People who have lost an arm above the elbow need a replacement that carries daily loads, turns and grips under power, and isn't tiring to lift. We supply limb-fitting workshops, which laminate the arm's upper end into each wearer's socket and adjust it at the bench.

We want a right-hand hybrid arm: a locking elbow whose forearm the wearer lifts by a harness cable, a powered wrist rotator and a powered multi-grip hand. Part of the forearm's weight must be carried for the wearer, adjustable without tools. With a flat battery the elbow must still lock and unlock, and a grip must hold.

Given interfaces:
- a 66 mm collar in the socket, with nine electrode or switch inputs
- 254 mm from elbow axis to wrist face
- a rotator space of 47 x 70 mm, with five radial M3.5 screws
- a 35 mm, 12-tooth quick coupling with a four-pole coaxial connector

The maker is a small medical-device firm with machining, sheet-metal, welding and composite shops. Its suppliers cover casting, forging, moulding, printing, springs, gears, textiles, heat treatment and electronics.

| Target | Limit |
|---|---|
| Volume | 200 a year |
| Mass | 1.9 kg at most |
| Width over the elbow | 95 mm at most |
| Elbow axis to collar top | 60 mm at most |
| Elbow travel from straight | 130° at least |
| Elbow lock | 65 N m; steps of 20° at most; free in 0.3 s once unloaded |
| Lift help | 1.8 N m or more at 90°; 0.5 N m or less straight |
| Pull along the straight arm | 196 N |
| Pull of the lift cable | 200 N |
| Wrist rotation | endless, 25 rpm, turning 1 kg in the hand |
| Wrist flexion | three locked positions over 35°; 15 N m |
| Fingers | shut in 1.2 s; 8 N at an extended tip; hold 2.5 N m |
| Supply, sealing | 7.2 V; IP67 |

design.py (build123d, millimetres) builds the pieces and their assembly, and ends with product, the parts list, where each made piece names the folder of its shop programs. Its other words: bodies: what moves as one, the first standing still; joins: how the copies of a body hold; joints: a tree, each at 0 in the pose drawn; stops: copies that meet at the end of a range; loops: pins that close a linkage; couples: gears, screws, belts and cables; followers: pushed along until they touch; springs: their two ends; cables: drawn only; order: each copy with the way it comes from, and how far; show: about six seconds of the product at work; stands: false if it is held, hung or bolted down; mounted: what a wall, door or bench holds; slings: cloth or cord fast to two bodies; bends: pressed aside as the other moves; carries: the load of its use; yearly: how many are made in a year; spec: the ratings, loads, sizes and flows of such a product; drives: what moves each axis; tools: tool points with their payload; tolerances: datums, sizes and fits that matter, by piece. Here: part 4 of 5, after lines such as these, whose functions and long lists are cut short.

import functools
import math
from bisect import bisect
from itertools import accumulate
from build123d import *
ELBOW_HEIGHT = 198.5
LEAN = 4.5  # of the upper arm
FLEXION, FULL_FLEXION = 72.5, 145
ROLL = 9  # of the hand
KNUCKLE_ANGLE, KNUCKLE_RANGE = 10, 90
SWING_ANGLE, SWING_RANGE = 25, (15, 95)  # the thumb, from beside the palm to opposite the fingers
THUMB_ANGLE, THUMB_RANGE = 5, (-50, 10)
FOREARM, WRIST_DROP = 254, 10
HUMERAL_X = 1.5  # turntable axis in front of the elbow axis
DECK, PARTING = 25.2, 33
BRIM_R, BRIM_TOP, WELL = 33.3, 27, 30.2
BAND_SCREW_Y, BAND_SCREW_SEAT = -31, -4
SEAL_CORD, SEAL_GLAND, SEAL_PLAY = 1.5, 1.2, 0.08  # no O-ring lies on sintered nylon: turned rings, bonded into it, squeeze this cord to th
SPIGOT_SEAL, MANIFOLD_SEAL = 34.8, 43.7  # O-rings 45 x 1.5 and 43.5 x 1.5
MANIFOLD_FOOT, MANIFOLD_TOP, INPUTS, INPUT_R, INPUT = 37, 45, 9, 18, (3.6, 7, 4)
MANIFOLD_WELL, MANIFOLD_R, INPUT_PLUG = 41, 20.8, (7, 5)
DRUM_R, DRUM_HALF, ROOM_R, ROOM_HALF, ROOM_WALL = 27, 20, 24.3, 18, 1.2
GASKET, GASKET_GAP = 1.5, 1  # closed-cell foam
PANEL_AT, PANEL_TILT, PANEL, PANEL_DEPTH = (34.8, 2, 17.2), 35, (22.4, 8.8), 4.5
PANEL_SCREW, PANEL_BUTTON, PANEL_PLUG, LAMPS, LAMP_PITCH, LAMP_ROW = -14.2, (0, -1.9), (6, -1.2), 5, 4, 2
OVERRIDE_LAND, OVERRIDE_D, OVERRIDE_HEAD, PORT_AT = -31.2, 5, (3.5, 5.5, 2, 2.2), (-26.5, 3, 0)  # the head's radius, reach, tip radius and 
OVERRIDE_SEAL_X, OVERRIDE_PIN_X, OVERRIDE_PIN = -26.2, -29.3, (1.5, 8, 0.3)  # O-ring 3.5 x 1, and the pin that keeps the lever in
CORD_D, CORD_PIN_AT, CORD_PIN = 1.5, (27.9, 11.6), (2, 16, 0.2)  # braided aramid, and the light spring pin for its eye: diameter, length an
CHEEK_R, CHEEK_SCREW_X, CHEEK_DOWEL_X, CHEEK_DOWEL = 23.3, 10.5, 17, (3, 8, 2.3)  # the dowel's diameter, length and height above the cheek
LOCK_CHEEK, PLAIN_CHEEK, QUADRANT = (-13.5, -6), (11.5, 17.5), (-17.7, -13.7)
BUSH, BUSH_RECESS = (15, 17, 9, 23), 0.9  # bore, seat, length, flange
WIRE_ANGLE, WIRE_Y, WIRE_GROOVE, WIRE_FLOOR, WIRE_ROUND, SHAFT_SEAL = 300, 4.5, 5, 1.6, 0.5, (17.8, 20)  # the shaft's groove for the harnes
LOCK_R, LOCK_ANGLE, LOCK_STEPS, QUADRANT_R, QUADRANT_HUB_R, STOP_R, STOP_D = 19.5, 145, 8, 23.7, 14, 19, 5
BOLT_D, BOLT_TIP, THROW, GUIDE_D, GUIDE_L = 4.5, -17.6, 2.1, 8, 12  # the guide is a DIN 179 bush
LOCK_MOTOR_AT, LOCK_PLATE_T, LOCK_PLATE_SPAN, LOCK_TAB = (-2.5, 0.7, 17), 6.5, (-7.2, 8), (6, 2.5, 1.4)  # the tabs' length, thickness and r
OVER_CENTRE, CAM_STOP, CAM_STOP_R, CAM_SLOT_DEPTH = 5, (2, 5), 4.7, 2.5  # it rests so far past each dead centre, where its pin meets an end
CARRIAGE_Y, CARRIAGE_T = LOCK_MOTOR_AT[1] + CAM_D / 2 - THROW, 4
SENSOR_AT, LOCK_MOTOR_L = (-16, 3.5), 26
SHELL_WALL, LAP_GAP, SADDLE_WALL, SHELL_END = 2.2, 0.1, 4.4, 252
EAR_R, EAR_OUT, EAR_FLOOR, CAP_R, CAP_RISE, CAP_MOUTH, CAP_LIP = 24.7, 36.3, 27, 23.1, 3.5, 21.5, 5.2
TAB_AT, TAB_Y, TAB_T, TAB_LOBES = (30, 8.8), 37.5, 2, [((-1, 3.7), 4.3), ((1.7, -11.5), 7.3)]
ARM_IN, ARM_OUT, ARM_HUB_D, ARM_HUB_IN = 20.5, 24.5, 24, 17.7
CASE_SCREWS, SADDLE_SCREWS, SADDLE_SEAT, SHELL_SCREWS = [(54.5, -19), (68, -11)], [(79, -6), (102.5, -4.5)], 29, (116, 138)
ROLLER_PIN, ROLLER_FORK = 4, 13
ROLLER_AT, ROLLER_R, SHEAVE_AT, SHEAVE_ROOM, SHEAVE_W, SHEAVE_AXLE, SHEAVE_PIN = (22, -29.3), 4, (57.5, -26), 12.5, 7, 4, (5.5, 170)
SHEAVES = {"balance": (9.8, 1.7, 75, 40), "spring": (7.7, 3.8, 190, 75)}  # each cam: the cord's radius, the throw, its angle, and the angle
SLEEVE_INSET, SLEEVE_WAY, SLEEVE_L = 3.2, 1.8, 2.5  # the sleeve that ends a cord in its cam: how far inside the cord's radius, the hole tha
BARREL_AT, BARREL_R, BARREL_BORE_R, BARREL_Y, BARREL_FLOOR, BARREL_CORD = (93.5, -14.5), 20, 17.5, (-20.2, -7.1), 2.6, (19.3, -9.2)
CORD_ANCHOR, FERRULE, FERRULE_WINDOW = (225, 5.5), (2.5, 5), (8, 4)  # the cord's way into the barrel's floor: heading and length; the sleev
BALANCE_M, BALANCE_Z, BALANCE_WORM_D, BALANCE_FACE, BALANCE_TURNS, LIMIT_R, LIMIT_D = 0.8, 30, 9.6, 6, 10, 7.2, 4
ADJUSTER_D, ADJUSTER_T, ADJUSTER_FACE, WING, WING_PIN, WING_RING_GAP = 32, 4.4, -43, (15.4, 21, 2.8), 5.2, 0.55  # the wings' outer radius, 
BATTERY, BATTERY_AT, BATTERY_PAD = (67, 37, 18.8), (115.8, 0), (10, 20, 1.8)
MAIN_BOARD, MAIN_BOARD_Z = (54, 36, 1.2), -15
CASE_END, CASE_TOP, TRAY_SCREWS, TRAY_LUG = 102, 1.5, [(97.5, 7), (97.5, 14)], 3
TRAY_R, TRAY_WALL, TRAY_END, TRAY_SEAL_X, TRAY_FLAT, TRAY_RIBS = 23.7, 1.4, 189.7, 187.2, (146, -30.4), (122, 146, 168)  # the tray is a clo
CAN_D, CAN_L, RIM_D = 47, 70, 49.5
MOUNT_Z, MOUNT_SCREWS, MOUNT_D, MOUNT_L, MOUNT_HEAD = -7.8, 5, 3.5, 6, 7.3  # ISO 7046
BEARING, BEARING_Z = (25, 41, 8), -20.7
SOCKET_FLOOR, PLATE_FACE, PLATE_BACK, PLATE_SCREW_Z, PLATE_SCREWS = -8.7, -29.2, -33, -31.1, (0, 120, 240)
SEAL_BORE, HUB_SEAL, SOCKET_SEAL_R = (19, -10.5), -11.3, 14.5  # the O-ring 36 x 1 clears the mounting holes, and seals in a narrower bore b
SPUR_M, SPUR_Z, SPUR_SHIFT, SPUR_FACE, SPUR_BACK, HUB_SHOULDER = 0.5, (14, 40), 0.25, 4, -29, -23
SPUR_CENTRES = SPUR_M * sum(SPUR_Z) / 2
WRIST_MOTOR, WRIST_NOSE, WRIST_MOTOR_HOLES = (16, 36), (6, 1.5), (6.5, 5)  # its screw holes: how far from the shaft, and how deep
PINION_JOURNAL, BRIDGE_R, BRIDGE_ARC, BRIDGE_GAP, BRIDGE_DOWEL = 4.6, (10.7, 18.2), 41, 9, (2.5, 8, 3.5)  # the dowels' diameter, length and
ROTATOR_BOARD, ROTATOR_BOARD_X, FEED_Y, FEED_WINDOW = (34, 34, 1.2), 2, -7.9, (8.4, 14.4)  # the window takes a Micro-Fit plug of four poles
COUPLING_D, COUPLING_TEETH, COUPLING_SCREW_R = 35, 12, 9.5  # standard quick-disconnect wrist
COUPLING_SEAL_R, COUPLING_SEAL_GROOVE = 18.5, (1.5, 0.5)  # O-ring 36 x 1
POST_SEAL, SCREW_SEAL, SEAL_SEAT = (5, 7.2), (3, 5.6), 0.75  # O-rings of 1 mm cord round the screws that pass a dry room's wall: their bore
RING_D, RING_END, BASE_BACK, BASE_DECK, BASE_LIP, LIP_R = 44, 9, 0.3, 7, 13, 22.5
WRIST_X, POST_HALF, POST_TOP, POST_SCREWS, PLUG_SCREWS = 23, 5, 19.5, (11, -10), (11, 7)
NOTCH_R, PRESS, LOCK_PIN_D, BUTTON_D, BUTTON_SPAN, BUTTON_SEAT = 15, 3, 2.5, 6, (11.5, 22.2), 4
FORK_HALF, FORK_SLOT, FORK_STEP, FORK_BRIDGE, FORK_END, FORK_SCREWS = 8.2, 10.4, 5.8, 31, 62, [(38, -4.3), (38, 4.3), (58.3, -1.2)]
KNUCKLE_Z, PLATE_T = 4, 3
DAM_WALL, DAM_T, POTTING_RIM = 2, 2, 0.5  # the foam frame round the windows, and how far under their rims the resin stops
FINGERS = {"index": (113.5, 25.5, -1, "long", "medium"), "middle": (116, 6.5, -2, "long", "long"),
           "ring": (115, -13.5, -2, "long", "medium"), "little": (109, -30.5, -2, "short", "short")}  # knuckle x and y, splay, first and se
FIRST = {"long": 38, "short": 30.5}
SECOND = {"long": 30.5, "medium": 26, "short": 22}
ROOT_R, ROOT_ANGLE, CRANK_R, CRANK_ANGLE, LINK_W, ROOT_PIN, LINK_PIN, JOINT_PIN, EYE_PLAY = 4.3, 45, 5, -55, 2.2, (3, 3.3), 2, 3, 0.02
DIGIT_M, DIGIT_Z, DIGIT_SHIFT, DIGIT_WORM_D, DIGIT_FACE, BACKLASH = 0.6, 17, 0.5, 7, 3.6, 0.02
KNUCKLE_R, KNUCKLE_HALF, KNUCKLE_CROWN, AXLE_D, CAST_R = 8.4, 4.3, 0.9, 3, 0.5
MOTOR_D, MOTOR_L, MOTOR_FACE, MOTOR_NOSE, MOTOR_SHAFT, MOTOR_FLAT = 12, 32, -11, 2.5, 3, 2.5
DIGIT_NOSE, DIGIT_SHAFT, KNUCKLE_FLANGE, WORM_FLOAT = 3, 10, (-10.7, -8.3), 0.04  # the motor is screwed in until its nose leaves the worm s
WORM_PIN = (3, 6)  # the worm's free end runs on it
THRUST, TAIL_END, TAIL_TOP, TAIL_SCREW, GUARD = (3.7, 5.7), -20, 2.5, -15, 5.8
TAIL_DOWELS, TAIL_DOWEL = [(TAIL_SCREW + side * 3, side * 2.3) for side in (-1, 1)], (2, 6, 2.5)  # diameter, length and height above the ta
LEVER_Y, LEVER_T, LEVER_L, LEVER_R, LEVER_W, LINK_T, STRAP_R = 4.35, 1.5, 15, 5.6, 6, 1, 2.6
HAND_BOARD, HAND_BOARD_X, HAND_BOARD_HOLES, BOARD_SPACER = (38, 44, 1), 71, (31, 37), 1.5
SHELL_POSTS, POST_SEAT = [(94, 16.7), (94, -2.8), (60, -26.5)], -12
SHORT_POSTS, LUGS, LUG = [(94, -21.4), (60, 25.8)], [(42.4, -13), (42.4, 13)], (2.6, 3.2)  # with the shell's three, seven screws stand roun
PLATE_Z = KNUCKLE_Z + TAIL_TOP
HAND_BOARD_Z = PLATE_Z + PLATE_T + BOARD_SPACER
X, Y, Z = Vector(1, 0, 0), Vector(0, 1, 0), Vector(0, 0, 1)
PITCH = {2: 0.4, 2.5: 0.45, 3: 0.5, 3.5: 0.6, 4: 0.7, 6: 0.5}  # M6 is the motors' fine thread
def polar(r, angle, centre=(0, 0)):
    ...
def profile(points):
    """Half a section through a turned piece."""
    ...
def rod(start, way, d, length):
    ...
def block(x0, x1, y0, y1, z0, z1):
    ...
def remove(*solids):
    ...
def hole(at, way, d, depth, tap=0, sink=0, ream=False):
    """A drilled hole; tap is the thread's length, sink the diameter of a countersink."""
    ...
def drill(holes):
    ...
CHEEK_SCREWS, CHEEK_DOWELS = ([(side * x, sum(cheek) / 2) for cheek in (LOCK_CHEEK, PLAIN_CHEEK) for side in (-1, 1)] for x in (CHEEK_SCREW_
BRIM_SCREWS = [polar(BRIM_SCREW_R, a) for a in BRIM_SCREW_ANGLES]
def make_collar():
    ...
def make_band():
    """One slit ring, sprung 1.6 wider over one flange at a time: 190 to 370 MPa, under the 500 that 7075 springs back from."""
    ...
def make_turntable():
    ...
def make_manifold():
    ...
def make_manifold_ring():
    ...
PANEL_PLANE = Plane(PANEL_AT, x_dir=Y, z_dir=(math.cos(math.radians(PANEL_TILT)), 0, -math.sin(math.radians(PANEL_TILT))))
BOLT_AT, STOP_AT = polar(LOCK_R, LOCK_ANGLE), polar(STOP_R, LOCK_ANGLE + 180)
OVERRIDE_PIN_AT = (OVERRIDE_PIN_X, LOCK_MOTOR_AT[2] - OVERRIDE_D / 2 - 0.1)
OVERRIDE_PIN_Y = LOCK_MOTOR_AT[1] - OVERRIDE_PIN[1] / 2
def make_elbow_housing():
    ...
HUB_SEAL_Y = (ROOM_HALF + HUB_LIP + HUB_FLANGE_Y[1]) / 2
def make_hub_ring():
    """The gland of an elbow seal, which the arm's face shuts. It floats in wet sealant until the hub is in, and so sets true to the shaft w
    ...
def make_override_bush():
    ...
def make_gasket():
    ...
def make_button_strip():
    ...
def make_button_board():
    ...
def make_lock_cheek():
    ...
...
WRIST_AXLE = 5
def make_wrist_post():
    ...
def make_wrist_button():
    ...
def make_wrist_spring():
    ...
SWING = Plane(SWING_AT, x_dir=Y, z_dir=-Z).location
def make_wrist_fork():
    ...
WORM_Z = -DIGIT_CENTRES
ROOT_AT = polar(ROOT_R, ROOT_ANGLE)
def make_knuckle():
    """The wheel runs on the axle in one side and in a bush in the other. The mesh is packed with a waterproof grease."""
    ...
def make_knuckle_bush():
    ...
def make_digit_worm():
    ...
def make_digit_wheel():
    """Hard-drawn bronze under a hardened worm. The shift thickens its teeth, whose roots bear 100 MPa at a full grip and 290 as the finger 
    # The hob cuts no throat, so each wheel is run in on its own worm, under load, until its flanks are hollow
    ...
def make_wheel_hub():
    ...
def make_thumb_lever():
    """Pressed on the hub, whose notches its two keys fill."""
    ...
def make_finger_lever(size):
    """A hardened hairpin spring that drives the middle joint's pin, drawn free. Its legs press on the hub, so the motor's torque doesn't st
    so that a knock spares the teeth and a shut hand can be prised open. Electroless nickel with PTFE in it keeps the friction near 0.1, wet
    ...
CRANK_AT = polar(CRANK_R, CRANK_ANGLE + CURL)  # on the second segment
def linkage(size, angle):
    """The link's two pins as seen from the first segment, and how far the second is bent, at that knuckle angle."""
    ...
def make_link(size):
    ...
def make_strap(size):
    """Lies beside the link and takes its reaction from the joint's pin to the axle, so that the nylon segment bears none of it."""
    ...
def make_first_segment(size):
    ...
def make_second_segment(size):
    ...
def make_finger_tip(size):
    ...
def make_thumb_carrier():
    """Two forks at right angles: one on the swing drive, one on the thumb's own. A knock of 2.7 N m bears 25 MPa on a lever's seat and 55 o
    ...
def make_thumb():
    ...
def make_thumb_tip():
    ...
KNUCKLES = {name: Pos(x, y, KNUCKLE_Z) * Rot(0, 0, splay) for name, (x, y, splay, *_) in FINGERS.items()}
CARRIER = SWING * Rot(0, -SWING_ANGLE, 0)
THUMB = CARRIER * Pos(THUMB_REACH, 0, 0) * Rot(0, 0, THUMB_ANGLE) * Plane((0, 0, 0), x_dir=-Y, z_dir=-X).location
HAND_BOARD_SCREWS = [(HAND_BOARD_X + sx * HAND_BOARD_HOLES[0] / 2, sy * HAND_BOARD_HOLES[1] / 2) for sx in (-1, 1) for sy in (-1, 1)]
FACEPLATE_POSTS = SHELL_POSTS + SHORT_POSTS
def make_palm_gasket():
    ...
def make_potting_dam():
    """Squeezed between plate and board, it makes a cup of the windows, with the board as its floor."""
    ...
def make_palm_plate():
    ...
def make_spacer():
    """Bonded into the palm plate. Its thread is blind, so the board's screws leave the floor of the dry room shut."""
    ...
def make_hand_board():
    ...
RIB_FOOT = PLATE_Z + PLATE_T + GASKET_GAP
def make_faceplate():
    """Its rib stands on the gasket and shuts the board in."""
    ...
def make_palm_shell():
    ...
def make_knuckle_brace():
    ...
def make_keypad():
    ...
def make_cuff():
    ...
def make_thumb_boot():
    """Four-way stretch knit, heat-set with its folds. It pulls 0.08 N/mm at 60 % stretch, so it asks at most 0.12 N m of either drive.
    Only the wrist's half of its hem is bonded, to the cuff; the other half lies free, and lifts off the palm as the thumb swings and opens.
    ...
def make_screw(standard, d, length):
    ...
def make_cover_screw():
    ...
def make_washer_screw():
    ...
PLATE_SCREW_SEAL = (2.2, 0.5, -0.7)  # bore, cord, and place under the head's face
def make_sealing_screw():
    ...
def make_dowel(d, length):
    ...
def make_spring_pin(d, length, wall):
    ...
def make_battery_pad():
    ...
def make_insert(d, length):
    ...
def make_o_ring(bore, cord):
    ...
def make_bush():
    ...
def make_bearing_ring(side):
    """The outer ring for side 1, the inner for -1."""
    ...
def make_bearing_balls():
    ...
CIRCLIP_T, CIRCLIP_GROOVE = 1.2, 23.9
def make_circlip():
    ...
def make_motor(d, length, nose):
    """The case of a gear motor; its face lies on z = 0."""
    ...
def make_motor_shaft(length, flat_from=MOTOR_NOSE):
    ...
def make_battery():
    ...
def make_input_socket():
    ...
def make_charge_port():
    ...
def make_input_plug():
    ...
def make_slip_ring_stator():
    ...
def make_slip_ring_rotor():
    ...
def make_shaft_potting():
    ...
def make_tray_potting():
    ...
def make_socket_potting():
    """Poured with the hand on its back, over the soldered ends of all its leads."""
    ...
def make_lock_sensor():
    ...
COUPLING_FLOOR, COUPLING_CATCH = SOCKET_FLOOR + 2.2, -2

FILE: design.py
def coupling_teeth(grow):
    return [Rot(0, 0, 360 * k / COUPLING_TEETH) * block(COUPLING_D / 2 - 1.5 - grow, COUPLING_D / 2 + 0.5, -1.5 - grow, 1.5 + grow, COUPLING_FLOOR, COUPLING_FLOOR + 2 + grow) for k in range(COUPLING_TEETH)]


def make_coupling_socket():
    r = COUPLING_D / 2 + 0.03
    with BuildPart() as socket:
        revolve(profile([(5.2, SOCKET_FLOOR), (19.1, SOCKET_FLOOR, 0.3), (19.1, 0, 0.3), (r, 0, 0.5), (r, COUPLING_CATCH + 1), (r - 0.45, COUPLING_CATCH), (r - 0.45, COUPLING_CATCH - 0.4),
                         (r, COUPLING_CATCH - 0.4), (r, COUPLING_FLOOR), (5.2, COUPLING_FLOOR)]), Axis.Z)
        add(coupling_teeth(0))
        drill([hole((*p, COUPLING_FLOOR), -Z, 2.7, 3, sink=5.6) for p in SOCKET_SCREWS])
    return socket.part


def make_coupling_plug():
    r = COUPLING_D / 2
    with BuildPart() as plug:
        revolve(profile([(5, COUPLING_FLOOR), (r, COUPLING_FLOOR, 0.5), (r, COUPLING_CATCH - 0.42), (r - 0.6, COUPLING_CATCH - 0.42), (r - 0.6, COUPLING_CATCH + 1), (r, COUPLING_CATCH + 1), (r, BASE_BACK),
                         (5, BASE_BACK)]), Axis.Z)
        remove(*coupling_teeth(0.03), *(rod((*p, BASE_BACK), -Z, 2.5, 4.5) for p in PLUG_SCREWS_AT))
    return plug.part


def make_coaxial_plug():
    """Four contact rings; its thread begins at z = 0."""
    tip = BASE_DECK - 3 - PLATE_FACE
    with BuildPart() as plug:
        revolve(profile([(0, PLATE_BACK - PLATE_FACE), (3, PLATE_BACK - PLATE_FACE, 0.3), (3, 0), (3.7, 0), (3.7, 4, 0.3), (3, 4), (3, tip, 1), (0, tip)]), Axis.Z)
    return plug.part


def make_coaxial_bushing():
    with BuildPart() as bushing:
        revolve(profile([(3.03, COUPLING_FLOOR + 1, 0.4), (4.9, COUPLING_FLOOR + 1), (4.9, BASE_BACK), (5, BASE_BACK + 0.3), (5, BASE_DECK), (0, BASE_DECK), (0, BASE_DECK - 2.5), (3.03, BASE_DECK - 2.5)]), Axis.Z)
    return bushing.part


# ================================================================ where everything stands
def at(point, way):
    return Plane(Vector(point), z_dir=way).location


def facing(point, x_way, z_way):
    return Plane(Vector(point), x_dir=x_way, z_dir=z_way).location


def side_view(point=(0, 0), y=0.0, turn=0.0):
    """For a piece drawn as seen from the outer side: its z points along -y."""
    return Pos(point[0], y, point[1]) * Plane.XZ.location * Rot(0, 0, turn)


UPPER = Pos(0, 0, ELBOW_HEIGHT) * Rot(0, LEAN, 0)
TABLE = UPPER * Pos(HUMERAL_X, 0, 0)
PANEL_FRAME = UPPER * PANEL_PLANE.location
LOCK_MOTOR = UPPER * facing(LOCK_MOTOR_AT, -Y, -X)
ECCENTRIC_FRAME = LOCK_MOTOR * Rot(0, 0, OVER_CENTRE)
GROOVE = UPPER * side_view(turn=WIRE_ANGLE)
FORE = UPPER * Rot(0, 90 - FLEXION, 0)

BALANCE = FORE * side_view(BARREL_AT)
CAMS = FORE * side_view(SHEAVE_AT)
SLEEVES = {kind: CAMS * Pos(*polar(throw, angle), z) * Rot(0, 0, end) * facing((r - SLEEVE_INSET, 0, 0), X, way)
           for (kind, (r, throw, angle, end)), z, way in zip(SHEAVES.items(), (0, SHEAVE_W), (-Z, Z))}  # z toward each cam's open side
ADJUSTER = FORE * Pos(WORM_X, 0, ADJUSTER_FACE)
WINGS = [ADJUSTER * Rot(0, 0, turn) * Pos(WING_PIN, 0, WING_Z) for turn in (0, 180)]
MAIN_FRAME = FORE * Pos(MAIN_BOARD_X, 0, MAIN_BOARD_Z) * Rot(0, 180, 0)
ROTATOR = FORE * Pos(FOREARM, 0, -WRIST_DROP) * Rot(0, 90, 0)
WRIST_MOTOR_FRAME = ROTATOR * Pos(-SPUR_CENTRES, 0, PLATE_BACK)
PINION = WRIST_MOTOR_FRAME * Rot(0, 0, 180 / SPUR_Z[0])
PLATE_SCREW_FRAMES = [ROTATOR * Rot(0, 0, a) * at((CAN_D / 2 - 0.1, 0, PLATE_SCREW_Z), X) for a in PLATE_SCREWS]
ROTATOR_FRAME = ROTATOR * facing((ROTATOR_BOARD_X, 0, ROTATOR_BOARD_Z), Z, X)
PALM = FORE * Pos(FOREARM, 0, -WRIST_DROP) * Rot(90 - ROLL, 0, 0)
WRIST = PALM * Plane.YZ.location
HAND_FRAME = PALM * Pos(HAND_BOARD_X, 0, HAND_BOARD_Z)
DRIVES = {**{name: (PALM * place, KNUCKLE_ANGLE) for name, place in KNUCKLES.items()}, "swing": (PALM * SWING, -SWING_ANGLE), "thumb": (PALM * THUMB, -90 - THUMB_ANGLE)}  # and each wheel's angle
WHEELS = {name: place * Rot(0, angle, 0) for name, (place, angle) in DRIVES.items()}
MOTORS = {name: place * facing((MOTOR_FACE, 0, WORM_Z), Z, X) for name, (place, _) in DRIVES.items()}
WORMS = {name: MOTORS[name] * Rot(0, 0, DIGIT_Z * ((angle - 90) % (360 / DIGIT_Z))) for name, (_, angle) in DRIVES.items()}
LINKS, SECONDS = {}, {}
for name, (*_, size, _) in FINGERS.items():
    root, pin, bend = linkage(size, KNUCKLE_ANGLE)
    LINKS[name] = WHEELS[name] * side_view(root, -LEVER_Y, math.degrees(math.atan2(pin[1] - root[1], pin[0] - root[0])))
    SECONDS[name] = WHEELS[name] * Pos(FIRST[size], 0, 0) * Rot(0, bend, 0)
LONG, MEDIUM = ("index", "middle", "ring"), ("index", "ring")
SIDES, LINK_Y = (-1, 1), -LEVER_Y - LINK_T

if __name__ == "__main__":
    screw, dowel, insert, o_ring = map(functools.cache, (make_screw, make_dowel, make_insert, make_o_ring))
    first, second, tip, link, lever, strap = map(functools.cache, (make_first_segment, make_second_segment, make_finger_tip, make_link, make_finger_lever, make_strap))
    socket, bush, hub_ring, wing, cap = make_input_socket(), make_bush(), make_hub_ring(), make_wing(), make_elbow_cap()
    knuckle, knuckle_bush, worm, wheel, hub, thumb_lever = make_knuckle(), make_knuckle_bush(), make_digit_worm(), make_digit_wheel(), make_wheel_hub(), make_thumb_lever()
    motor, shaft, spacer, sealing_screw = make_motor(MOTOR_D, MOTOR_L, DIGIT_NOSE), make_motor_shaft(DIGIT_SHAFT), make_spacer(), make_sealing_screw()
    cam_ferrule = tube(FERRULE[0], CORD_D, SLEEVE_L)
    assembly = Compound(children=[
        TABLE * make_collar(),  # Collar-1
        TABLE * make_manifold(),  # Manifold-1
        TABLE * make_manifold_ring(),  # Manifold ring-1
        TABLE * Pos(0, 0, MANIFOLD_SEAL) * o_ring(43.5, SEAL_CORD),  # Manifold seal-1
        *[TABLE * Rot(0, 0, 360 * k / INPUTS) * Pos(INPUT_R, 0, MANIFOLD_TOP - 1 - INPUT[2]) * socket for k in range(INPUTS)],  # Input socket
        TABLE * Pos(0, 0, MANIFOLD_WELL) * make_input_plug(),  # Input plug-1
        TABLE * make_slip_ring_rotor(),  # Slip ring rotor-1
        TABLE * make_slip_ring_stator(),  # Slip ring stator-1
        TABLE * Pos(0, 0, PARTING) * make_band(),  # Band-1
        TABLE * at((BAND_SCREW_SEAT, BAND_SCREW_Y, PARTING), -X) * screw("ISO4762", 2.5, 16),  # Band screw-1
        TABLE * make_turntable(),  # Turntable-1
        TABLE * Pos(0, 0, SPIGOT_SEAL) * o_ring(45, 1.5),  # Spigot seal-1
        *[TABLE * Pos(*p, WELL) * screw("ISO4762", 4, 12) for p in CHEEK_SCREWS],  # Cheek screw
        *[TABLE * Pos(*p, DECK + CHEEK_DOWEL[2] - CHEEK_DOWEL[1]) * dowel(*CHEEK_DOWEL[:2]) for p in CHEEK_DOWELS],  # Cheek dowel
        *[TABLE * Pos(*p, BRIM_TOP) * screw("ISO10642", 2, 6) for p in BRIM_SCREWS],  # Brim screw
        *[TABLE * Pos(*p, DECK) * insert(2, 4) for p in BRIM_SCREWS],  # Brim insert
        UPPER * Pos(0, 0, DECK - (GASKET + GASKET_GAP) / 2) * make_gasket(),  # Gasket-1
        UPPER * make_elbow_housing(),  # Elbow housing-1
        UPPER * side_view(CORD_PIN_AT, CORD_PIN[1] / 2) * make_spring_pin(*CORD_PIN),  # Cord pin-1
        PANEL_FRAME * Pos(0, 0, -PANEL_DEPTH) * make_button_board(),  # Button board-1
        PANEL_FRAME * make_button_strip(),  # Button strip-1
        PANEL_FRAME * Pos(PANEL_SCREW, 1, -1) * insert(2, 3),  # Panel insert-1
        PANEL_FRAME * Pos(PANEL_SCREW, 1, -1) * screw("ISO7045", 2, 4),  # Panel screw-1
        UPPER * at(Vector(PORT_AT) + X * 1.2, -X) * make_charge_port(),  # Charge port-1
        UPPER * side_view(y=LOCK_CHEEK[1]) * make_lock_cheek(),  # Lock cheek-1
        UPPER * side_view(y=PLAIN_CHEEK[0]) * make_plain_cheek(),  # Plain cheek-1
        *[UPPER * at((0, y - side * BUSH_RECESS, 0), Y * side) * bush for side, y in zip(SIDES, (LOCK_CHEEK[0], PLAIN_CHEEK[1]))],  # Bush
        UPPER * side_view(STOP_AT, QUADRANT[0] + 12) * dowel(STOP_D, 12),  # Stop pin-1
        UPPER * side_view(BOLT_AT, LOCK_CHEEK[0] + GUIDE_L) * tube(GUIDE_D, BOLT_D + 0.01, GUIDE_L),  # Bolt guide-1
        UPPER * facing((LOCK_MOTOR_AT[0] - LOCK_PLATE_T, 0, LOCK_MOTOR_AT[2]), Y, X) * make_lock_plate(),  # Lock plate-1
        LOCK_MOTOR * make_motor(MOTOR_D, LOCK_MOTOR_L, MOTOR_NOSE),  # Lock motor-1
        ECCENTRIC_FRAME * make_motor_shaft(STEM_END - 0.2),  # Lock motor shaft-1
        ECCENTRIC_FRAME * make_eccentric(),  # Eccentric-1
        ECCENTRIC_FRAME * Pos(CAM_STOP_R, 0, CAM_TOP - CAM_STOP[1]) * dowel(*CAM_STOP),  # Eccentric stop-1
        UPPER * side_view(BOLT_AT, CARRIAGE_Y) * make_lock_bolt(),  # Lock bolt-1
        UPPER * side_view(y=CARRIAGE_Y + CARRIAGE_T) * make_lock_carriage(),  # Lock carriage-1
        UPPER * side_view(SENSOR_AT, CARRIAGE_Y + CARRIAGE_T) * dowel(2, 1),  # Lock magnet-1
        UPPER * side_view(SENSOR_AT, PLAIN_CHEEK[0] + 2) * Pos(0, -1, 0) * make_lock_sensor(),  # Lock sensor-1
        UPPER * at((BOLT_AT[0], CARRIAGE_Y + CARRIAGE_T, BOLT_AT[1]), Y) * make_lock_spring(),  # Lock spring-1
        ECCENTRIC_FRAME * make_override_lever(),  # Override lever-1
        LOCK_MOTOR * Pos(0, 0, STEM_SEAL) * o_ring(3.5, 1),  # Override seal-1
        UPPER * side_view(OVERRIDE_PIN_AT, OVERRIDE_PIN_Y + OVERRIDE_PIN[1]) * make_spring_pin(*OVERRIDE_PIN),  # Override pin-1
        UPPER * at((-ROOM_R, *LOCK_MOTOR_AT[1:]), -X) * make_override_bush(),  # Override bush-1
        *[UPPER * at((0, 0, 0), Y * side) * hub_ring for side in SIDES],  # Hub ring
        *[UPPER * side_view(y=side * HUB_SEAL_Y) * o_ring(ARM_HUB_D, SEAL_CORD) for side in SIDES],  # Hub seal
        GROOVE * make_pivot_shaft(),  # Pivot shaft-1
        GROOVE * make_shaft_potting(),  # Shaft potting-1
        UPPER * side_view(y=QUADRANT[1], turn=LOCK_ANGLE) * make_quadrant(),  # Quadrant-1
        FORE * side_view(y=-ARM_OUT) * make_outer_arm(),  # Outer arm-1
        FORE * side_view(y=ARM_OUT) * make_inner_arm(),  # Inner arm-1
        FORE * make_balance_case(),  # Balance case-1
        *[FORE * at((x, side * ARM_IN, z), Y * side) * insert(3, 4) for side in SIDES for x, z in CASE_SCREWS],  # Case insert
        *[FORE * at((x, side * ARM_OUT, z), Y * side) * screw("ISO10642", 3, 8) for side in SIDES for x, z in CASE_SCREWS],  # Case screw
        FORE * side_view(ROLLER_AT) * make_roller(),  # Roller-1
        FORE * side_view(ROLLER_AT, 20) * dowel(ROLLER_PIN, 40),  # Roller pin-1
        CAMS * Pos(*polar(*SHEAVES["balance"][1:3])) * make_cam("balance"),  # Balance cam-1
        CAMS * Pos(*polar(*SHEAVES["spring"][1:3]), SHEAVE_W) * make_cam("spring"),  # Spring cam-1
        CAMS * Pos(*polar(*SHEAVE_PIN), -SHEAVE_W / 2) * dowel(3, 2 * SHEAVE_W),  # Cam pin-1
        *[place * Pos(0, 0, SLEEVE_WAY / 2) * cam_ferrule for place in SLEEVES.values()],  # Cam ferrule
        CAMS * Pos(0, 0, -25) * dowel(SHEAVE_AXLE, 50),  # Cam axle-1
        BALANCE * make_barrel(),  # Barrel-1
        BALANCE * at(anchor(CORD_ANCHOR[1]), ANCHOR_WAY) * tube(FERRULE[0], CORD_D, FERRULE[1]),  # Cord ferrule-1
        BALANCE * Pos(0, 0, SPIRAL_Z) * make_balance_spring(),  # Balance spring-1
        BALANCE * make_arbor(),  # Arbor-1
        BALANCE * make_balance_wheel(),  # Balance wheel-1
        BALANCE * Pos(0, -LIMIT_R, BALANCE_FACE / 2 - 14) * dowel(LIMIT_D, 14),  # Limit pin-1
        FORE * Pos(WORM_X, 0, BARREL_AT[1]) * make_balance_worm(),  # Balance worm-1
        ADJUSTER * make_adjuster(),  # Adjuster-1
        ADJUSTER * Rot(180, 0, 0) * screw("ISO10642", 3, 8),  # Adjuster screw-1
        *[place * wing for place in WINGS],  # Wing
        *[place * at((0, side * (WING[1] / 2 - 3.7), 0), Y * side) * dowel(WING_PIN_D, WING_PIN_L) for place in WINGS for side in SIDES],  # Wing pin
        *[place * side_view(y=side * (WING[1] + WING_RING_GAP) / 2) * o_ring(WING_PIN_D, 0.7) for place in WINGS for side in SIDES],  # Wing ring
        FORE * make_battery_tray(),  # Battery tray-1
        *[FORE * Pos(*p, CASE_TOP + TRAY_LUG) * screw("TAPPING", 2.9, 9.5) for p in TRAY_SCREWS],  # Tray screw
        FORE * make_tray_potting(),  # Tray potting-1
        FORE * at((0, 0, -WRIST_DROP), X) * make_tray_ring(),  # Tray ring-1
        FORE * at((TRAY_SEAL_X, 0, -WRIST_DROP), X) * o_ring(CAN_D, SEAL_CORD),  # Tray seal-1
        FORE * Pos(BATTERY_AT[0], 0, BATTERY_AT[1]) * make_battery(),  # Battery-1
        MAIN_FRAME * make_main_board(),  # Main board-1
        *[FORE * at((MAIN_BOARD_END + 0.1, *p), X) * make_washer_screw() for p in MAIN_BOARD_SCREWS],  # Main board screw
        FORE * make_saddle(),  # Saddle-1
        *[FORE * at((x, side * EAR_FLOOR, z), Y * side) * screw("ISO7380", 3, 6) for side in SIDES for x, z in EAR_SCREWS],  # Ear screw
        *[FORE * at((x, side * SADDLE_SEAT, z), Y * side) * screw("ISO7380", 3, 8) for side in SIDES for x, z in SADDLE_SCREWS],  # Saddle screw
        *[FORE * at((0, side * (EAR_OUT - 1), 0), Y * side) * cap for side in SIDES],  # Elbow cap
        FORE * side_view(TAB_AT, -TAB_Y) * make_lift_tab(),  # Lift tab-1
        FORE * side_view(TAB_AT, -TAB_Y) * insert(3, 4),  # Tab insert-1
        FORE * side_view(TAB_AT, -TAB_Y - TAB_T) * screw("ISO7045", 3, 6),  # Tab screw-1
        FORE * make_scoop_cover(),  # Scoop cover-1
        FORE * at(COVER_SCREW_AT - SCOOP_PLANE.y_dir * COVER_BOSS, SCOOP_PLANE.y_dir) * insert(3, 4),  # Cover insert-1
        FORE * at(COVER_SCREW_AT - SCOOP_PLANE.y_dir * 1.2, SCOOP_PLANE.y_dir) * make_cover_screw(),  # Cover screw-1
        FORE * make_forearm_shell(),  # Forearm shell-1
        *[FORE * at((x, 0, underside(x) + SHELL_WALL + LAP_GAP + 0.3), -Z) * insert(3, 4) for x in SHELL_SCREWS],  # Shell insert
        *[FORE * at((x, 0, underside(x) + 0.1), -Z) * screw("ISO10642", 3, 8) for x in SHELL_SCREWS],  # Shell screw
        *[FORE * at(Vector(FOREARM + MOUNT_Z, 0, -WRIST_DROP) + way * MOUNT_R, way) * screw("ISO7046", MOUNT_D, MOUNT_L) for way in MOUNT_WAYS],  # Wrist screw
        ROTATOR * make_rotator_can(),  # Rotator can-1
        ROTATOR * Pos(0, 0, BEARING_Z) * make_bearing_ring(1),  # Bearing outer ring-1
        ROTATOR * Pos(0, 0, BEARING_Z) * make_bearing_balls(),  # Bearing balls-1
        ROTATOR * Pos(0, 0, BEARING_Z) * make_bearing_ring(-1),  # Bearing inner ring-1
        WRIST * make_rotator_hub(),  # Rotator hub-1
        ROTATOR * Pos(0, 0, HUB_SEAL) * o_ring(36, 1),  # Rotator seal-1
        ROTATOR * Pos(0, 0, SOCKET_FLOOR - SOCKET_SEAL_GROOVE[1] / 2) * o_ring(28, 1),  # Socket seal-1
        ROTATOR * Pos(0, 0, BEARING_Z - CIRCLIP_T) * make_circlip(),  # Circlip-1
        ROTATOR * Pos(0, 0, SPUR_BACK) * make_wrist_gear(),  # Wrist gear-1
        PINION * Pos(0, 0, SPUR_BACK - PLATE_BACK) * make_wrist_pinion(),  # Wrist pinion-1
        ROTATOR * Pos(-SPUR_CENTRES, 0, 0) * make_pinion_bush(),  # Pinion bush-1
        ROTATOR * make_pinion_bridge(),  # Pinion bridge-1
        *[ROTATOR * Pos(*p, PLATE_FACE - BRIDGE_DOWEL[2]) * dowel(*BRIDGE_DOWEL[:2]) for p in BRIDGE_DOWELS],  # Bridge dowel
        PINION * make_motor_shaft(BRIDGE_TOP - PLATE_BACK - 0.3, WRIST_NOSE[1]),  # Wrist motor shaft-1
        WRIST_MOTOR_FRAME * make_motor(*WRIST_MOTOR, WRIST_NOSE[1]),  # Wrist motor-1
        ROTATOR * make_motor_plate(),  # Motor plate-1

        *[ROTATOR * Pos(*p, BRIDGE_TOP) * screw("ISO10642", 2, 14) for p in WRIST_MOTOR_SCREWS],  # Motor screw
        *[place * sealing_screw for place in PLATE_SCREW_FRAMES],  # Plate screw
        *[place * Pos(0, 0, PLATE_SCREW_SEAL[2]) * o_ring(*PLATE_SCREW_SEAL[:2]) for place in PLATE_SCREW_FRAMES],  # Plate screw seal
        ROTATOR * Pos(0, 0, PLATE_FACE) * make_coaxial_plug(),  # Coaxial plug-1
        ROTATOR_FRAME * make_rotator_board(),  # Rotator board-1
        ROTATOR * make_rotator_cap(),  # Rotator cap-1
        ROTATOR * Pos(PAD_X, 0, -CAN_L) * make_battery_pad(),  # Battery pad-1
        WRIST * make_coupling_socket(),  # Coupling socket-1
        *[WRIST * Pos(*p, COUPLING_FLOOR) * screw("ISO10642", 2.5, 8) for p in SOCKET_SCREWS],  # Socket screw
        WRIST * make_coupling_plug(),  # Coupling plug-1
        WRIST * make_coaxial_bushing(),  # Coaxial bushing-1
        WRIST * make_wrist_base(),  # Wrist base-1
        WRIST * Pos(0, 0, (BASE_BACK + COUPLING_SEAL_GROOVE[1]) / 2) * o_ring(36, 1),  # Coupling seal-1
        *[WRIST * Pos(*p, BASE_DECK) * screw("ISO4762", 2.5, 10) for p in PLUG_SCREWS_AT],  # Plug screw
        *[WRIST * Pos(*p, BASE_BACK + SEAL_SEAT / 2) * o_ring(SCREW_SEAL[0], 1) for p in PLUG_SCREWS_AT],  # Plug screw seal
        *[WRIST * Pos(0, z, BASE_DECK - SEAL_SEAT / 2) * o_ring(POST_SEAL[0], 1) for z in POST_SCREWS],  # Post seal
        PALM * side_view() * make_wrist_post(),  # Wrist post-1
        *[PALM * at((BASE_BACK + 0.1, 0, z), -X) * screw("ISO10642", 4, 14) for z in POST_SCREWS],  # Post screw
        PALM * Pos(WRIST_X, 0, BUTTON_SEAT) * make_wrist_spring(),  # Wrist spring-1
        PALM * Pos(WRIST_X, 0, 0) * make_wrist_button(),  # Wrist button-1
        PALM * side_view((WRIST_X, NOTCH_R), 8) * dowel(LOCK_PIN_D, 16),  # Wrist lock pin-1
        PALM * side_view((WRIST_X, 0), 8) * dowel(WRIST_AXLE, 16),  # Wrist axle-1
        PALM * side_view() * make_wrist_fork(),  # Wrist fork-1
        PALM * Pos(0, 0, PLATE_Z) * make_palm_plate(),  # Palm plate-1
        *[PALM * Pos(*p, PLATE_Z + PLATE_T) * screw("ISO10642", 3, 10) for p in FORK_SCREWS],  # Fork screw
        PALM * Pos(*FORK_SCREWS[2], PLATE_Z - SEAL_SEAT / 2) * o_ring(SCREW_SEAL[0], 1),  # Fork screw seal-1
        *[place * knuckle for place, _ in DRIVES.values()],  # Knuckle
        *[MOTORS[name] * motor for name in FINGERS],  # Finger motor
        *[WORMS[name] * shaft for name in FINGERS],  # Finger motor shaft
        MOTORS["swing"] * motor,  # Swing motor-1
        WORMS["swing"] * shaft,  # Swing motor shaft-1
        MOTORS["thumb"] * motor,  # Thumb motor-1
        WORMS["thumb"] * shaft,  # Thumb motor shaft-1
        *[place * Pos(0, 0, -MOTOR_FACE) * worm for place in WORMS.values()],  # Digit worm
        *[place * at((THRUST[1], 0, WORM_Z), -X) * dowel(*WORM_PIN) for place, _ in DRIVES.values()],  # Worm pin
        *[place * facing((0, 0, 0), X, Y) * wheel for place in WHEELS.values()],  # Digit wheel
        *[place * facing((0, 0, 0), X, Y) * hub for place in WHEELS.values()],  # Wheel hub
        *[place * facing((0, 0, 0), X, Y) * knuckle_bush for place, _ in DRIVES.values()],  # Knuckle bush
        *[WHEELS[name] * facing((0, LEVER_Y, 0), X, Y) * lever("long") for name in LONG],  # Long lever
        WHEELS["little"] * facing((0, LEVER_Y, 0), X, Y) * lever("short"),  # Short lever-1
        *[WHEELS[name] * facing((0, LEVER_Y, 0), X, Y) * thumb_lever for name in ("swing", "thumb")],  # Thumb lever
        *[place * side_view(y=7) * dowel(AXLE_D, 14) for place, _ in DRIVES.values()],  # Knuckle axle
        *[place * Pos(TAIL_SCREW, 0, TAIL_TOP + PLATE_T) * screw("ISO7380", 3, 8) for place, _ in DRIVES.values()],  # Knuckle screw
        *[place * Pos(*p, TAIL_TOP + TAIL_DOWEL[2] - TAIL_DOWEL[1]) * dowel(*TAIL_DOWEL[:2]) for place, _ in DRIVES.values() for p in TAIL_DOWELS],  # Knuckle dowel
        *[DRIVES[name][0] * side_view(ROOT_AT, LINK_Y + ROOT_PIN[1]) * dowel(*ROOT_PIN) for name in FINGERS],  # Root pin
        *[WHEELS[name] * first("long") for name in LONG],  # Long first segment
        WHEELS["little"] * first("short"),  # Short first segment-1
        *[LINKS[name] * link("long") for name in LONG],  # Long link
        LINKS["little"] * link("short"),  # Short link-1
        *[WHEELS[name] * side_view(y=LINK_Y - 0.05) * strap("long") for name in LONG],  # Long strap
        WHEELS["little"] * side_view(y=LINK_Y - 0.05) * strap("short"),  # Short strap-1
        *[SECONDS[name] * side_view(y=7) * dowel(JOINT_PIN, 14) for name in FINGERS],  # Joint pin
        *[SECONDS[name] * side_view(CRANK_AT, LINK_Y + 8) * dowel(LINK_PIN, 8) for name in FINGERS],  # Crank pin
        SECONDS["middle"] * second("long"),  # Long second segment-1
        *[SECONDS[name] * second("medium") for name in MEDIUM],  # Medium second segment
        SECONDS["little"] * second("short"),  # Short second segment-1
        SECONDS["middle"] * tip("long"),  # Long tip-1
        *[SECONDS[name] * tip("medium") for name in MEDIUM],  # Medium tip
        SECONDS["little"] * tip("short"),  # Short tip-1
        PALM * CARRIER * make_thumb_carrier(),  # Thumb carrier-1
        PALM * THUMB * make_thumb(),  # Thumb-1
        PALM * THUMB * make_thumb_tip(),  # Thumb tip-1
        HAND_FRAME * make_hand_board(),  # Hand board-1
        *[PALM * Pos(*p, PLATE_Z + PLATE_T) * spacer for p in HAND_BOARD_SCREWS],  # Spacer
        *[PALM * Pos(*p, HAND_BOARD_Z + HAND_BOARD[2]) * screw("ISO7045", 2, 5) for p in HAND_BOARD_SCREWS],  # Hand board screw
        PALM * make_socket_potting(),  # Socket potting-1
        PALM * Pos(0, 0, RIB_FOOT - (GASKET + GASKET_GAP) / 2) * make_palm_gasket(),  # Palm gasket-1
        PALM * Pos(0, 0, HAND_BOARD_Z - (BOARD_SPACER + DAM_T) / 2) * make_potting_dam(),  # Potting dam-1
        PALM * make_faceplate(),  # Faceplate-1
        *[PALM * at((*p, PLATE_Z + PLATE_T), -Z) * insert(2, 4) for p in FACEPLATE_POSTS],  # Faceplate insert
        *[PALM * place * screw("ISO4762", 2, 6) for place in (*(at((*p, PLATE_Z), -Z) for p in SHORT_POSTS), *(Pos(*p, PLATE_Z + PLATE_T + LUG[1]) for p in LUGS))],  # Faceplate screw
        PALM * make_palm_shell(),  # Palm shell-1
        *[PALM * at((*p, POST_SEAT), -Z) * screw("ISO4762", 2, 25) for p in SHELL_POSTS],  # Palm screw
        PALM * make_keypad(),  # Keypad-1
        PALM * make_knuckle_brace(),  # Knuckle brace-1
        PALM * make_cuff(),  # Cuff-1
        PALM * make_thumb_boot(),  # Thumb boot-1
    ])


# ================================================================ the product
def point(frame, *local):
    return list((frame * Pos(*local)).position)


def along(frame, way):
    return list((frame * Pos(Vector(way).normalized())).position - frame.position)


def each(name, count):
    return [f"{name}-{k + 1}" for k in range(count)]


def made(material, finish, **more):
    return dict(material=material, finish=finish, **more)


def unit(name, material, finish, grams, **more):
    return dict(bought=name, material=material, finish=finish, grams=grams, **more)


def thread(male, d, start, end):
    return {"male": male, "d": d, "pitch": PITCH[d], "from": list(start), "to": list(end)}


def hinge(name, on, moves, frame, way, span=None, **more):
    return dict(name=name, type="hinge", on=on, moves=moves, at=point(frame, 0, 0, 0), axis=along(frame, way), **({"range": list(span)} if span else {}), **more)


def put(copies, frame=None, way=Z, travel=30, **more):
    step = {"put": [copies] if isinstance(copies, str) else list(copies), **more}
    return {**step, "from": along(frame, way), "travel": travel} if frame else step


def group(name, *steps):
    return {"group": name, "steps": list(steps)}


ALLOY, HARD_ALLOY, STAINLESS, HARD_STAINLESS, STRIP = "aluminium 6061-T6", "aluminium 7075-T6", "stainless steel 303", "stainless steel 420", "stainless spring steel 301"
GLOSS, MATT, GREY, RUBBER, BRIGHT = "#0e0e10 paint", "#1c1c1e plastic", "#2a2a2d plastic", "#1a1a1b rubber", "stainless steel"
GEAR_STEEL, SEALED = "alloy steel 42CrMo4", "#1c1c1e matt paint"
ANODISED, HARD_ANODISED = "#151517 anodised", "#151517 hard anodised"
MADE = {
    "Collar": made(ALLOY, "#d8d8d4 anodised"), "Band": made(HARD_ALLOY, "polished aluminium"), "Turntable": made(ALLOY, HARD_ANODISED), "Manifold": made("PA12", SEALED),
    "Elbow housing": made("PA12", GLOSS), "Gasket": made("foam", RUBBER), "Button strip": made("silicone", RUBBER), "Button board": made("FR4", "green"),
    "Lock cheek": made(HARD_ALLOY, "aluminium"), "Plain cheek": made(HARD_ALLOY, "aluminium"), "Pivot shaft": made(HARD_STAINLESS, BRIGHT), "Quadrant": made(HARD_STAINLESS, BRIGHT),
    "Lock bolt": made(HARD_STAINLESS, BRIGHT), "Lock carriage": made(HARD_STAINLESS, BRIGHT),
    "Lock plate": made(HARD_ALLOY, "aluminium"), "Eccentric": made("phosphor bronze", "bronze"),
    "Override lever": made(STAINLESS, BRIGHT), "Lock spring": made("stainless steel 304", BRIGHT),
    "Outer arm": made(HARD_ALLOY, ANODISED), "Inner arm": made(HARD_ALLOY, ANODISED), "Balance case": made("PA12", MATT), "Roller": made("acetal (POM)", "white plastic"),
    **{f"{kind.title()} cam": made(HARD_ALLOY, HARD_ANODISED) for kind in SHEAVES}, "Barrel": made(HARD_ALLOY, HARD_ANODISED), "Balance spring": made(HARD_STAINLESS, BRIGHT), "Arbor": made(STAINLESS, BRIGHT),
    "Balance wheel": made("phosphor bronze", "bronze"), "Balance worm": made(STAINLESS, BRIGHT), "Adjuster": made(ALLOY, ANODISED), "Wing": made(ALLOY, ANODISED),
    "Battery tray": made("PA12", SEALED), "Main board": made("FR4", "green"), "Saddle": made("PA12", GLOSS), "Scoop cover": made("PA12", GLOSS), "Forearm shell": made("PA12", GLOSS),
    "Elbow cap": made("PA12", GLOSS), "Lift tab": made(ALLOY, ANODISED),
    "Rotator can": made(ALLOY, ANODISED), "Rotator hub": made(HARD_ALLOY, HARD_ANODISED), "Motor plate": made(ALLOY, "aluminium"), "Wrist gear": made(GEAR_STEEL, "blackened steel"),
    "Wrist pinion": made(GEAR_STEEL, "blackened steel"), "Rotator cap": made("PA12", MATT), "Rotator board": made("FR4", "green"),
    "Wrist base": made(ALLOY, ANODISED), "Wrist post": made(HARD_ALLOY, ANODISED), "Wrist button": made(STAINLESS, BRIGHT), "Wrist spring": made("stainless steel 304", BRIGHT),
    "Wrist fork": made(HARD_ALLOY, ANODISED), "Palm plate": made(HARD_ALLOY, ANODISED), "Palm gasket": made("foam", RUBBER),
    "Knuckle": made("stainless steel 316", "polished stainless steel"), "Knuckle bush": made("phosphor bronze", "bronze"),
    "Digit worm": made(HARD_STAINLESS, BRIGHT), "Digit wheel": made("phosphor bronze", "bronze"), "Thumb lever": made(STRIP, BRIGHT),
    **{f"{size.title()} first segment": made("PA12", GREY) for size in FIRST}, **{f"{size.title()} lever": made(HARD_STAINLESS, "#3a3a3c nickel") for size in FIRST},
    **{f"{size.title()} {kind}": made(STRIP, BRIGHT) for kind in ("link", "strap") for size in FIRST},
    **{f"{size.title()} second segment": made(HARD_ALLOY, ANODISED) for size in SECOND}, **{f"{size.title()} tip": made("rubber NBR", RUBBER) for size in SECOND},
    "Thumb carrier": made(HARD_ALLOY, ANODISED), "Thumb": made("PA12", GREY), "Thumb tip": made("rubber NBR", RUBBER), "Hand board": made("FR4", "green"), "Faceplate": made("PA12", SEALED),
    "Palm shell": made("PA12", MATT), "Keypad": made("rubber EPDM", "#242426 rubber"), "Knuckle brace": made("rubber EPDM", "#242426 rubber"), "Cuff": made("rubber CR", RUBBER),
    "Thumb boot": made("fabric", "#242426 fabric"),
    "Manifold ring": made(ALLOY, ANODISED), "Hub ring": made(ALLOY, HARD_ANODISED), "Override bush": made("phosphor bronze", "bronze"), "Tray ring": made(ALLOY, ANODISED),
    "Pinion bush": made("phosphor bronze", "bronze"), "Pinion bridge": made("phosphor bronze", "bronze"), "Wheel hub": made(HARD_STAINLESS, BRIGHT), "Potting dam": made("foam", RUBBER),
    "Spacer": made(STAINLESS, BRIGHT)}
# Screws and pins are stainless. Machine screws and the motors' noses are set with a removable thread-locker; it is not listed as a join
STANDARD = {
    "Band screw": "ISO4762 M2.5x16", "Spigot seal": "ORING 45x1.5", "Cheek screw": "ISO4762 M4x12", "Brim screw": "ISO10642 M2x6", "Brim insert": "INSERT M2x4", "Panel insert": "INSERT M2x3",
    "Panel screw": "ISO7045 M2x4", "Lock magnet": "MAGNET 2x1", "Hub seal": "ORING 24x1.5", "Case insert": "INSERT M3x4", "Case screw": "ISO10642 M3x8",
    "Manifold seal": "ORING 43.5x1.5", "Cheek dowel": "ISO2338 3x8", "Override seal": "ORING 3.5x1", "Tray seal": "ORING 47x1.5", "Socket seal": "ORING 28x1",
    "Roller pin": "ISO2338 4x40", "Cam pin": "ISO2338 3x14", "Cam axle": "ISO2338 4x50", "Adjuster screw": "ISO10642 M3x8", "Wing pin": "ISO2338 1.5x8", "Wing ring": "ORING 1.5x0.7",
    "Tray screw": "TAPPING 2.9x9.5", "Ear screw": "ISO7380 M3x6", "Saddle screw": "ISO7380 M3x8", "Tab insert": "INSERT M3x4", "Tab screw": "ISO7045 M3x6",
    "Cover insert": "INSERT M3x4", "Shell insert": "INSERT M3x4", "Shell screw": "ISO10642 M3x8", "Rotator seal": "ORING 36x1", "Motor screw": "ISO10642 M2x14", "Bridge dowel": "ISO2338 2.5x8",
    "Plug screw seal": "ORING 3x1", "Post seal": "ORING 5x1", "Fork screw seal": "ORING 3x1", "Faceplate screw": "ISO4762 M2x6",
    "Socket screw": "ISO10642 M2.5x8", "Plug screw": "ISO4762 M2.5x10", "Coupling seal": "ORING 36x1", "Post screw": "ISO10642 M4x14", "Wrist axle": "ISO2338 5x16", "Fork screw": "ISO10642 M3x10",
    "Knuckle screw": "ISO7380 M3x8", "Knuckle dowel": "ISO2338 2x6", "Joint pin": "ISO2338 3x14", "Crank pin": "ISO2338 2x8",
    "Hand board screw": "ISO7045 M2x5", "Faceplate insert": "INSERT M2x4", "Palm screw": "ISO4762 M2x25"}
LOCK_GEAR_MOTOR = "planetary gear motor 12 mm, 7.2 V, 150 rpm, 0.1 N m, 0.3 N m peak, 0.95 A"
WRIST_GEAR_MOTOR = "planetary gear motor 16 mm, 7.2 V, 80 rpm, 0.25 N m, 0.65 N m peak, 1.5 A, with a two-way back-stop brake on its output that holds 1.5 N m"
DIGIT_GEARHEADS = {"Finger": (275, 0.063, 0.19), "Swing": (510, 0.035, 0.105), "Thumb": (180, 0.09, 0.27)}  # one motor with three ratios, of 70 % efficiency: free rpm, rated and stall N m
DIGIT_GEAR_MOTORS = {kind: "planetary gear motor 12 mm, 7.2 V, {} rpm, {} N m, {} N m peak, 1.1 A, encoder, sealed to IP67, stainless".format(*rating) for kind, rating in DIGIT_GEARHEADS.items()}
WORM_EFFICIENCY = 0.32
FOUR_POINT = "thin section bearing 25 x 41 x 8, four-point, 2.9 kN"
SLIP_RING = "capsule slip ring 12.5 mm, 12 ways, 1 A, with a keyed socket on its rotor"
SEALING_SCREW = "self-sealing countersunk screw M2 x 5, with an O-ring under its head, IP68"
POTTING = "polyurethane potting compound, 50 Shore A, re-enterable"
nose = lambda length: [thread(True, 6, (0, 0, 0), (0, 0, length))]
UNITS = {
    "Input socket": unit("sealed socket, 3 poles, for an electrode or switch", "PBT", "black plastic", 0.2),
    "Input plug": unit("round connector 7 mm, 12 poles", "PBT and brass", "nickel", 0.5),
    "Slip ring stator": unit(SLIP_RING, "PBT, with gold contacts", "black plastic", 2), "Slip ring rotor": unit(SLIP_RING, "PBT, with gold contacts", "black plastic", 0.6),
    "Charge port": unit("magnetic charging socket 9 mm, 2 poles, 2 A", "brass", "nickel", 1.5),
    "Bush": unit("flanged composite bush 15 x 17 x 9, flange 23", "mild steel strip with sintered bronze and PTFE lining", "tin-plated steel", 4.8),
    "Lock motor": unit(LOCK_GEAR_MOTOR, "steel", "steel", 14, threads=nose(MOTOR_NOSE)), "Lock motor shaft": unit(LOCK_GEAR_MOTOR, "steel", "steel", 0.5),
    "Lock sensor": unit("Hall switch 3.3 V, 20 mT, potted on a lead", "epoxy", "black plastic", 0.1),
    "Battery": unit("lithium-ion pack, two 18650 cells, 7.2 V 3000 mAh, 8 A, potted, with protection circuit, thermistor and keyed plug", "lithium-ion cells", "blue plastic", 98),
    "Cover screw": unit("two-hole flat head screw M3 x 6, head 10", "stainless steel", BRIGHT, 1, threads=[thread(True, 3, (0, 0, 0), (0, 0, -6))]),
    "Main board screw": unit("washer-head thread-forming screw for plastics 2.2 x 6.5, head 6", "stainless steel", BRIGHT, 0.35,
                             threads=[{"male": True, "d": 2.2, "pitch": -0.8, "from": [0, 0, 0], "to": [0, 0, -6.5]}]),
    "Plate screw": unit(SEALING_SCREW, "stainless steel", BRIGHT, 0.14, threads=[thread(True, 2, (0, 0, -1.3), (0, 0, -5))]), "Plate screw seal": unit(SEALING_SCREW, "rubber NBR", RUBBER, 0.01),
    "Wrist screw": unit("countersunk cross-recess screw ISO 7046 M3.5 x 6", "stainless steel", BRIGHT, 0.6, threads=[thread(True, MOUNT_D, (0, 0, -1.9), (0, 0, -MOUNT_L))]),
    "Bearing outer ring": unit(FOUR_POINT, "bearing steel", "ground steel", 17.4), "Bearing inner ring": unit(FOUR_POINT, "bearing steel", "ground steel", 13.6),
    "Bearing balls": unit(FOUR_POINT, "steel balls in a brass cage", "brass", 4.5),
    "Circlip": unit("shaft circlip DIN 471 25 x 1.2, groove 23.9 x 1.3", "spring steel", "blackened spring steel", 1.8, flexible=True),
    "Wrist motor": unit(WRIST_GEAR_MOTOR, "steel", "steel", 39, threads=[thread(False, 2, (0, y, 0), (0, y, -WRIST_MOTOR_HOLES[1])) for _, y in WRIST_MOTOR_SCREWS]),
    "Wrist motor shaft": unit(WRIST_GEAR_MOTOR, "steel", "steel", 0.6),
    "Coaxial plug": unit("prosthetic coaxial plug, slip ring of 4 poles, 5 A", "brass and acetal", "brass", 5, threads=[thread(True, 6, (0, 0, 0), (0, 0, PLATE_BACK - PLATE_FACE))]),
    "Coaxial bushing": unit("prosthetic coaxial bushing, slip ring of 4 poles, 5 A", "acetal", "black plastic", 2),
    "Coupling socket": unit("prosthetic quick-disconnect wrist, coupling insert 35 mm with sprung catch", "aluminium and stainless steel", "steel", 16),
    "Coupling plug": unit("prosthetic quick-disconnect wrist, hand adapter 35 mm", "aluminium and stainless steel", "steel", 22,
                          threads=[thread(False, 2.5, (*p, BASE_BACK), (*p, BASE_BACK - 4.5)) for p in PLUG_SCREWS_AT]),
    **{f"{kind} motor": unit(name, "stainless steel", BRIGHT, 18, threads=nose(DIGIT_NOSE)) for kind, name in DIGIT_GEAR_MOTORS.items()},
    **{f"{kind} motor shaft": unit(name, "stainless steel", BRIGHT, 0.9) for kind, name in DIGIT_GEAR_MOTORS.items()},
    **{name: unit(f"hardened dowel pin {d} m6 x {length}, stainless, ISO 8734 C1", "hardened stainless steel, 52 HRC", BRIGHT, round(0.0061 * d * d * length, 2))
       for name, d, length in (("Stop pin", STOP_D, 12), ("Eccentric stop", *CAM_STOP), ("Limit pin", LIMIT_D, 14), ("Root pin", *ROOT_PIN), ("Worm pin", *WORM_PIN),
                               ("Wrist lock pin", LOCK_PIN_D, 16), ("Knuckle axle", AXLE_D, 14))},
    "Bolt guide": unit("hardened guide bush DIN 179 A 4.5 x 8 x 12", "hardened steel, 62 HRC", "ground steel", 3.2),
    "Override pin": unit("slotted spring pin ISO 8752 1.5 x 8", "stainless spring steel", BRIGHT, 0.07, flexible=True),
    "Cord pin": unit("slotted spring pin ISO 13337 2 x 16, light duty, 1.5 kN", "stainless spring steel", BRIGHT, 0.14, flexible=True),
    **{f"{place} potting": unit(f"{POTTING}, {grams} g", "polyurethane rubber", RUBBER, grams) for place, grams in (("Shaft", 0.04), ("Tray", 0.2), ("Socket", 2.4))},
    "Cord ferrule": unit("crimped stop sleeve 2.5 x 5 for cord of 1.5, 400 N", "stainless steel", BRIGHT, 0.12),
    "Cam ferrule": unit("crimped stop sleeve 2.5 x 2.5 for cord of 1.5, 200 N", "stainless steel", BRIGHT, 0.06),
    "Battery pad": unit("self-adhesive foam pad 20 x 10 x 1.8", "foam", "black rubber", 0.06)}

NUMBER = {name: k + 1 for k, name in enumerate(DRIVES)}
FIRSTS, LINK_COPIES, STRAPS, LEVERS = ({**{name: f"Long {kind}-{k + 1}" for k, name in enumerate(LONG)}, "little": f"Short {kind}-1"} for kind in ("first segment", "link", "strap", "lever"))
SECOND_COPIES, TIPS = ({**{name: f"Medium {kind}-{k + 1}" for k, name in enumerate(MEDIUM)}, "middle": f"Long {kind}-1", "little": f"Short {kind}-1"} for kind in ("second segment", "tip"))
LEVERS.update(swing="Thumb lever-1", thumb="Thumb lever-2")
DIGIT_MOTORS = {name: [f"{kind} {part}-{k}" for part in ("motor", "motor shaft")] for name in DRIVES for kind, k in [("Finger", NUMBER[name]) if name in FINGERS else (name.title(), 1)]}


def digit_drive(name, joint):
    rpm, rated, peak = DIGIT_GEARHEADS["Finger" if name in FINGERS else name.title()]
    gain = DIGIT_Z * WORM_EFFICIENCY
    return {"joint": joint, "by": DIGIT_MOTORS[name], "rated": round(gain * rated, 2), "peak": round(gain * peak, 2), "speed": round(6 * rpm / DIGIT_Z)}


def of(drive, *kinds):
    return [f"{kind}-{NUMBER[drive]}" for kind in kinds]


def tail_dowels(name):
    return put([f"Knuckle dowel-{2 * NUMBER[name] - k}" for k in (1, 0)], DRIVES[name][0], Z, 8)


def wheel_group(name):
    return group(f"{name} wheel", put(of(name, "Wheel hub")), put(of(name, "Digit wheel"), DRIVES[name][0], -Y, 6))


def drive_steps(name):
    frame = DRIVES[name][0]
    return [put(of(name, "Knuckle")), put(of(name, "Digit worm"), frame, Y, 12), put(DIGIT_MOTORS[name], frame, -X, 20), put(of(name, "Worm pin"), frame, X, 8),
            put(f"@{name} wheel", frame, Y, 12, lead=math.pi * DIGIT_Z * DIGIT_WORM_D, at=point(frame, 0, 0, 0)), put(of(name, "Knuckle bush"), frame, Y, 8),
            put(LEVERS[name], WHEELS[name], X if name in FINGERS else Y, 8)]


def finger_steps(name):
    frame = WHEELS[name]
    return [group(f"{name} tip", put(SECOND_COPIES[name]), put(TIPS[name], SECONDS[name], X)),
            group(name, *drive_steps(name), tail_dowels(name), put(of(name, "Root pin"), frame, -Y, 6), put(LINK_COPIES[name], frame, -Y, 5), put(STRAPS[name], frame, -Y, 5),
                  put(FIRSTS[name], frame, X, 60), put(of(name, "Knuckle axle"), frame, -Y, 18),
                  put(f"@{name} tip", frame, X - Z, 20), put(of(name, "Joint pin"), frame, -Y, 18), put(of(name, "Crank pin"), frame, -Y, 14))]


THUMB_STEPS = [*drive_steps("thumb"), put("Thumb-1", PALM * THUMB, -X, 45), tail_dowels("thumb"), put(of("thumb", "Knuckle screw"), PALM * THUMB, Z, 10), put("Thumb tip-1", PALM * THUMB, -X, 40)]


def sides(name, count, frame, travel):
    """Copies that go in from the outer side, and as many from the inner."""
    return [put(each(name, count)[:count // 2], frame, -Y, travel), put(each(name, count)[count // 2:], frame, Y, travel)]


def route(*legs):
    return [(body, (frame * Pos(*p)).position) for body, frame, points in legs for p in points]

def headings(path):
    spots = [p for _, p in path]
    steps = [(b - a).normalized() for a, b in zip(spots, spots[1:])]
    return [(a + b).normalized() for a, b in zip(steps[:1] + steps, steps + steps[-1:])]


def cable(d, finish, path):
    return {"d": d, "finish": finish, "through": [[body, list(p), list(way)] for (body, p), way in zip(path, headings(path))]}


def strand(path, turn, r, side=Y):
    """One of the leads that run side by side along a path."""
    out = []
    for (body, p), way in zip(path, headings(path)):
        side = (side - way * side.dot(way)).normalized()
        out.append((body, p + side.rotate(Axis((0, 0, 0), way), turn) * r))
    return out


def wrap(centre, r, y, start, end, count):
    return [(x, y, z) for x, z in (polar(r, start + (end - start) * k / count, centre) for k in range(count + 1))]
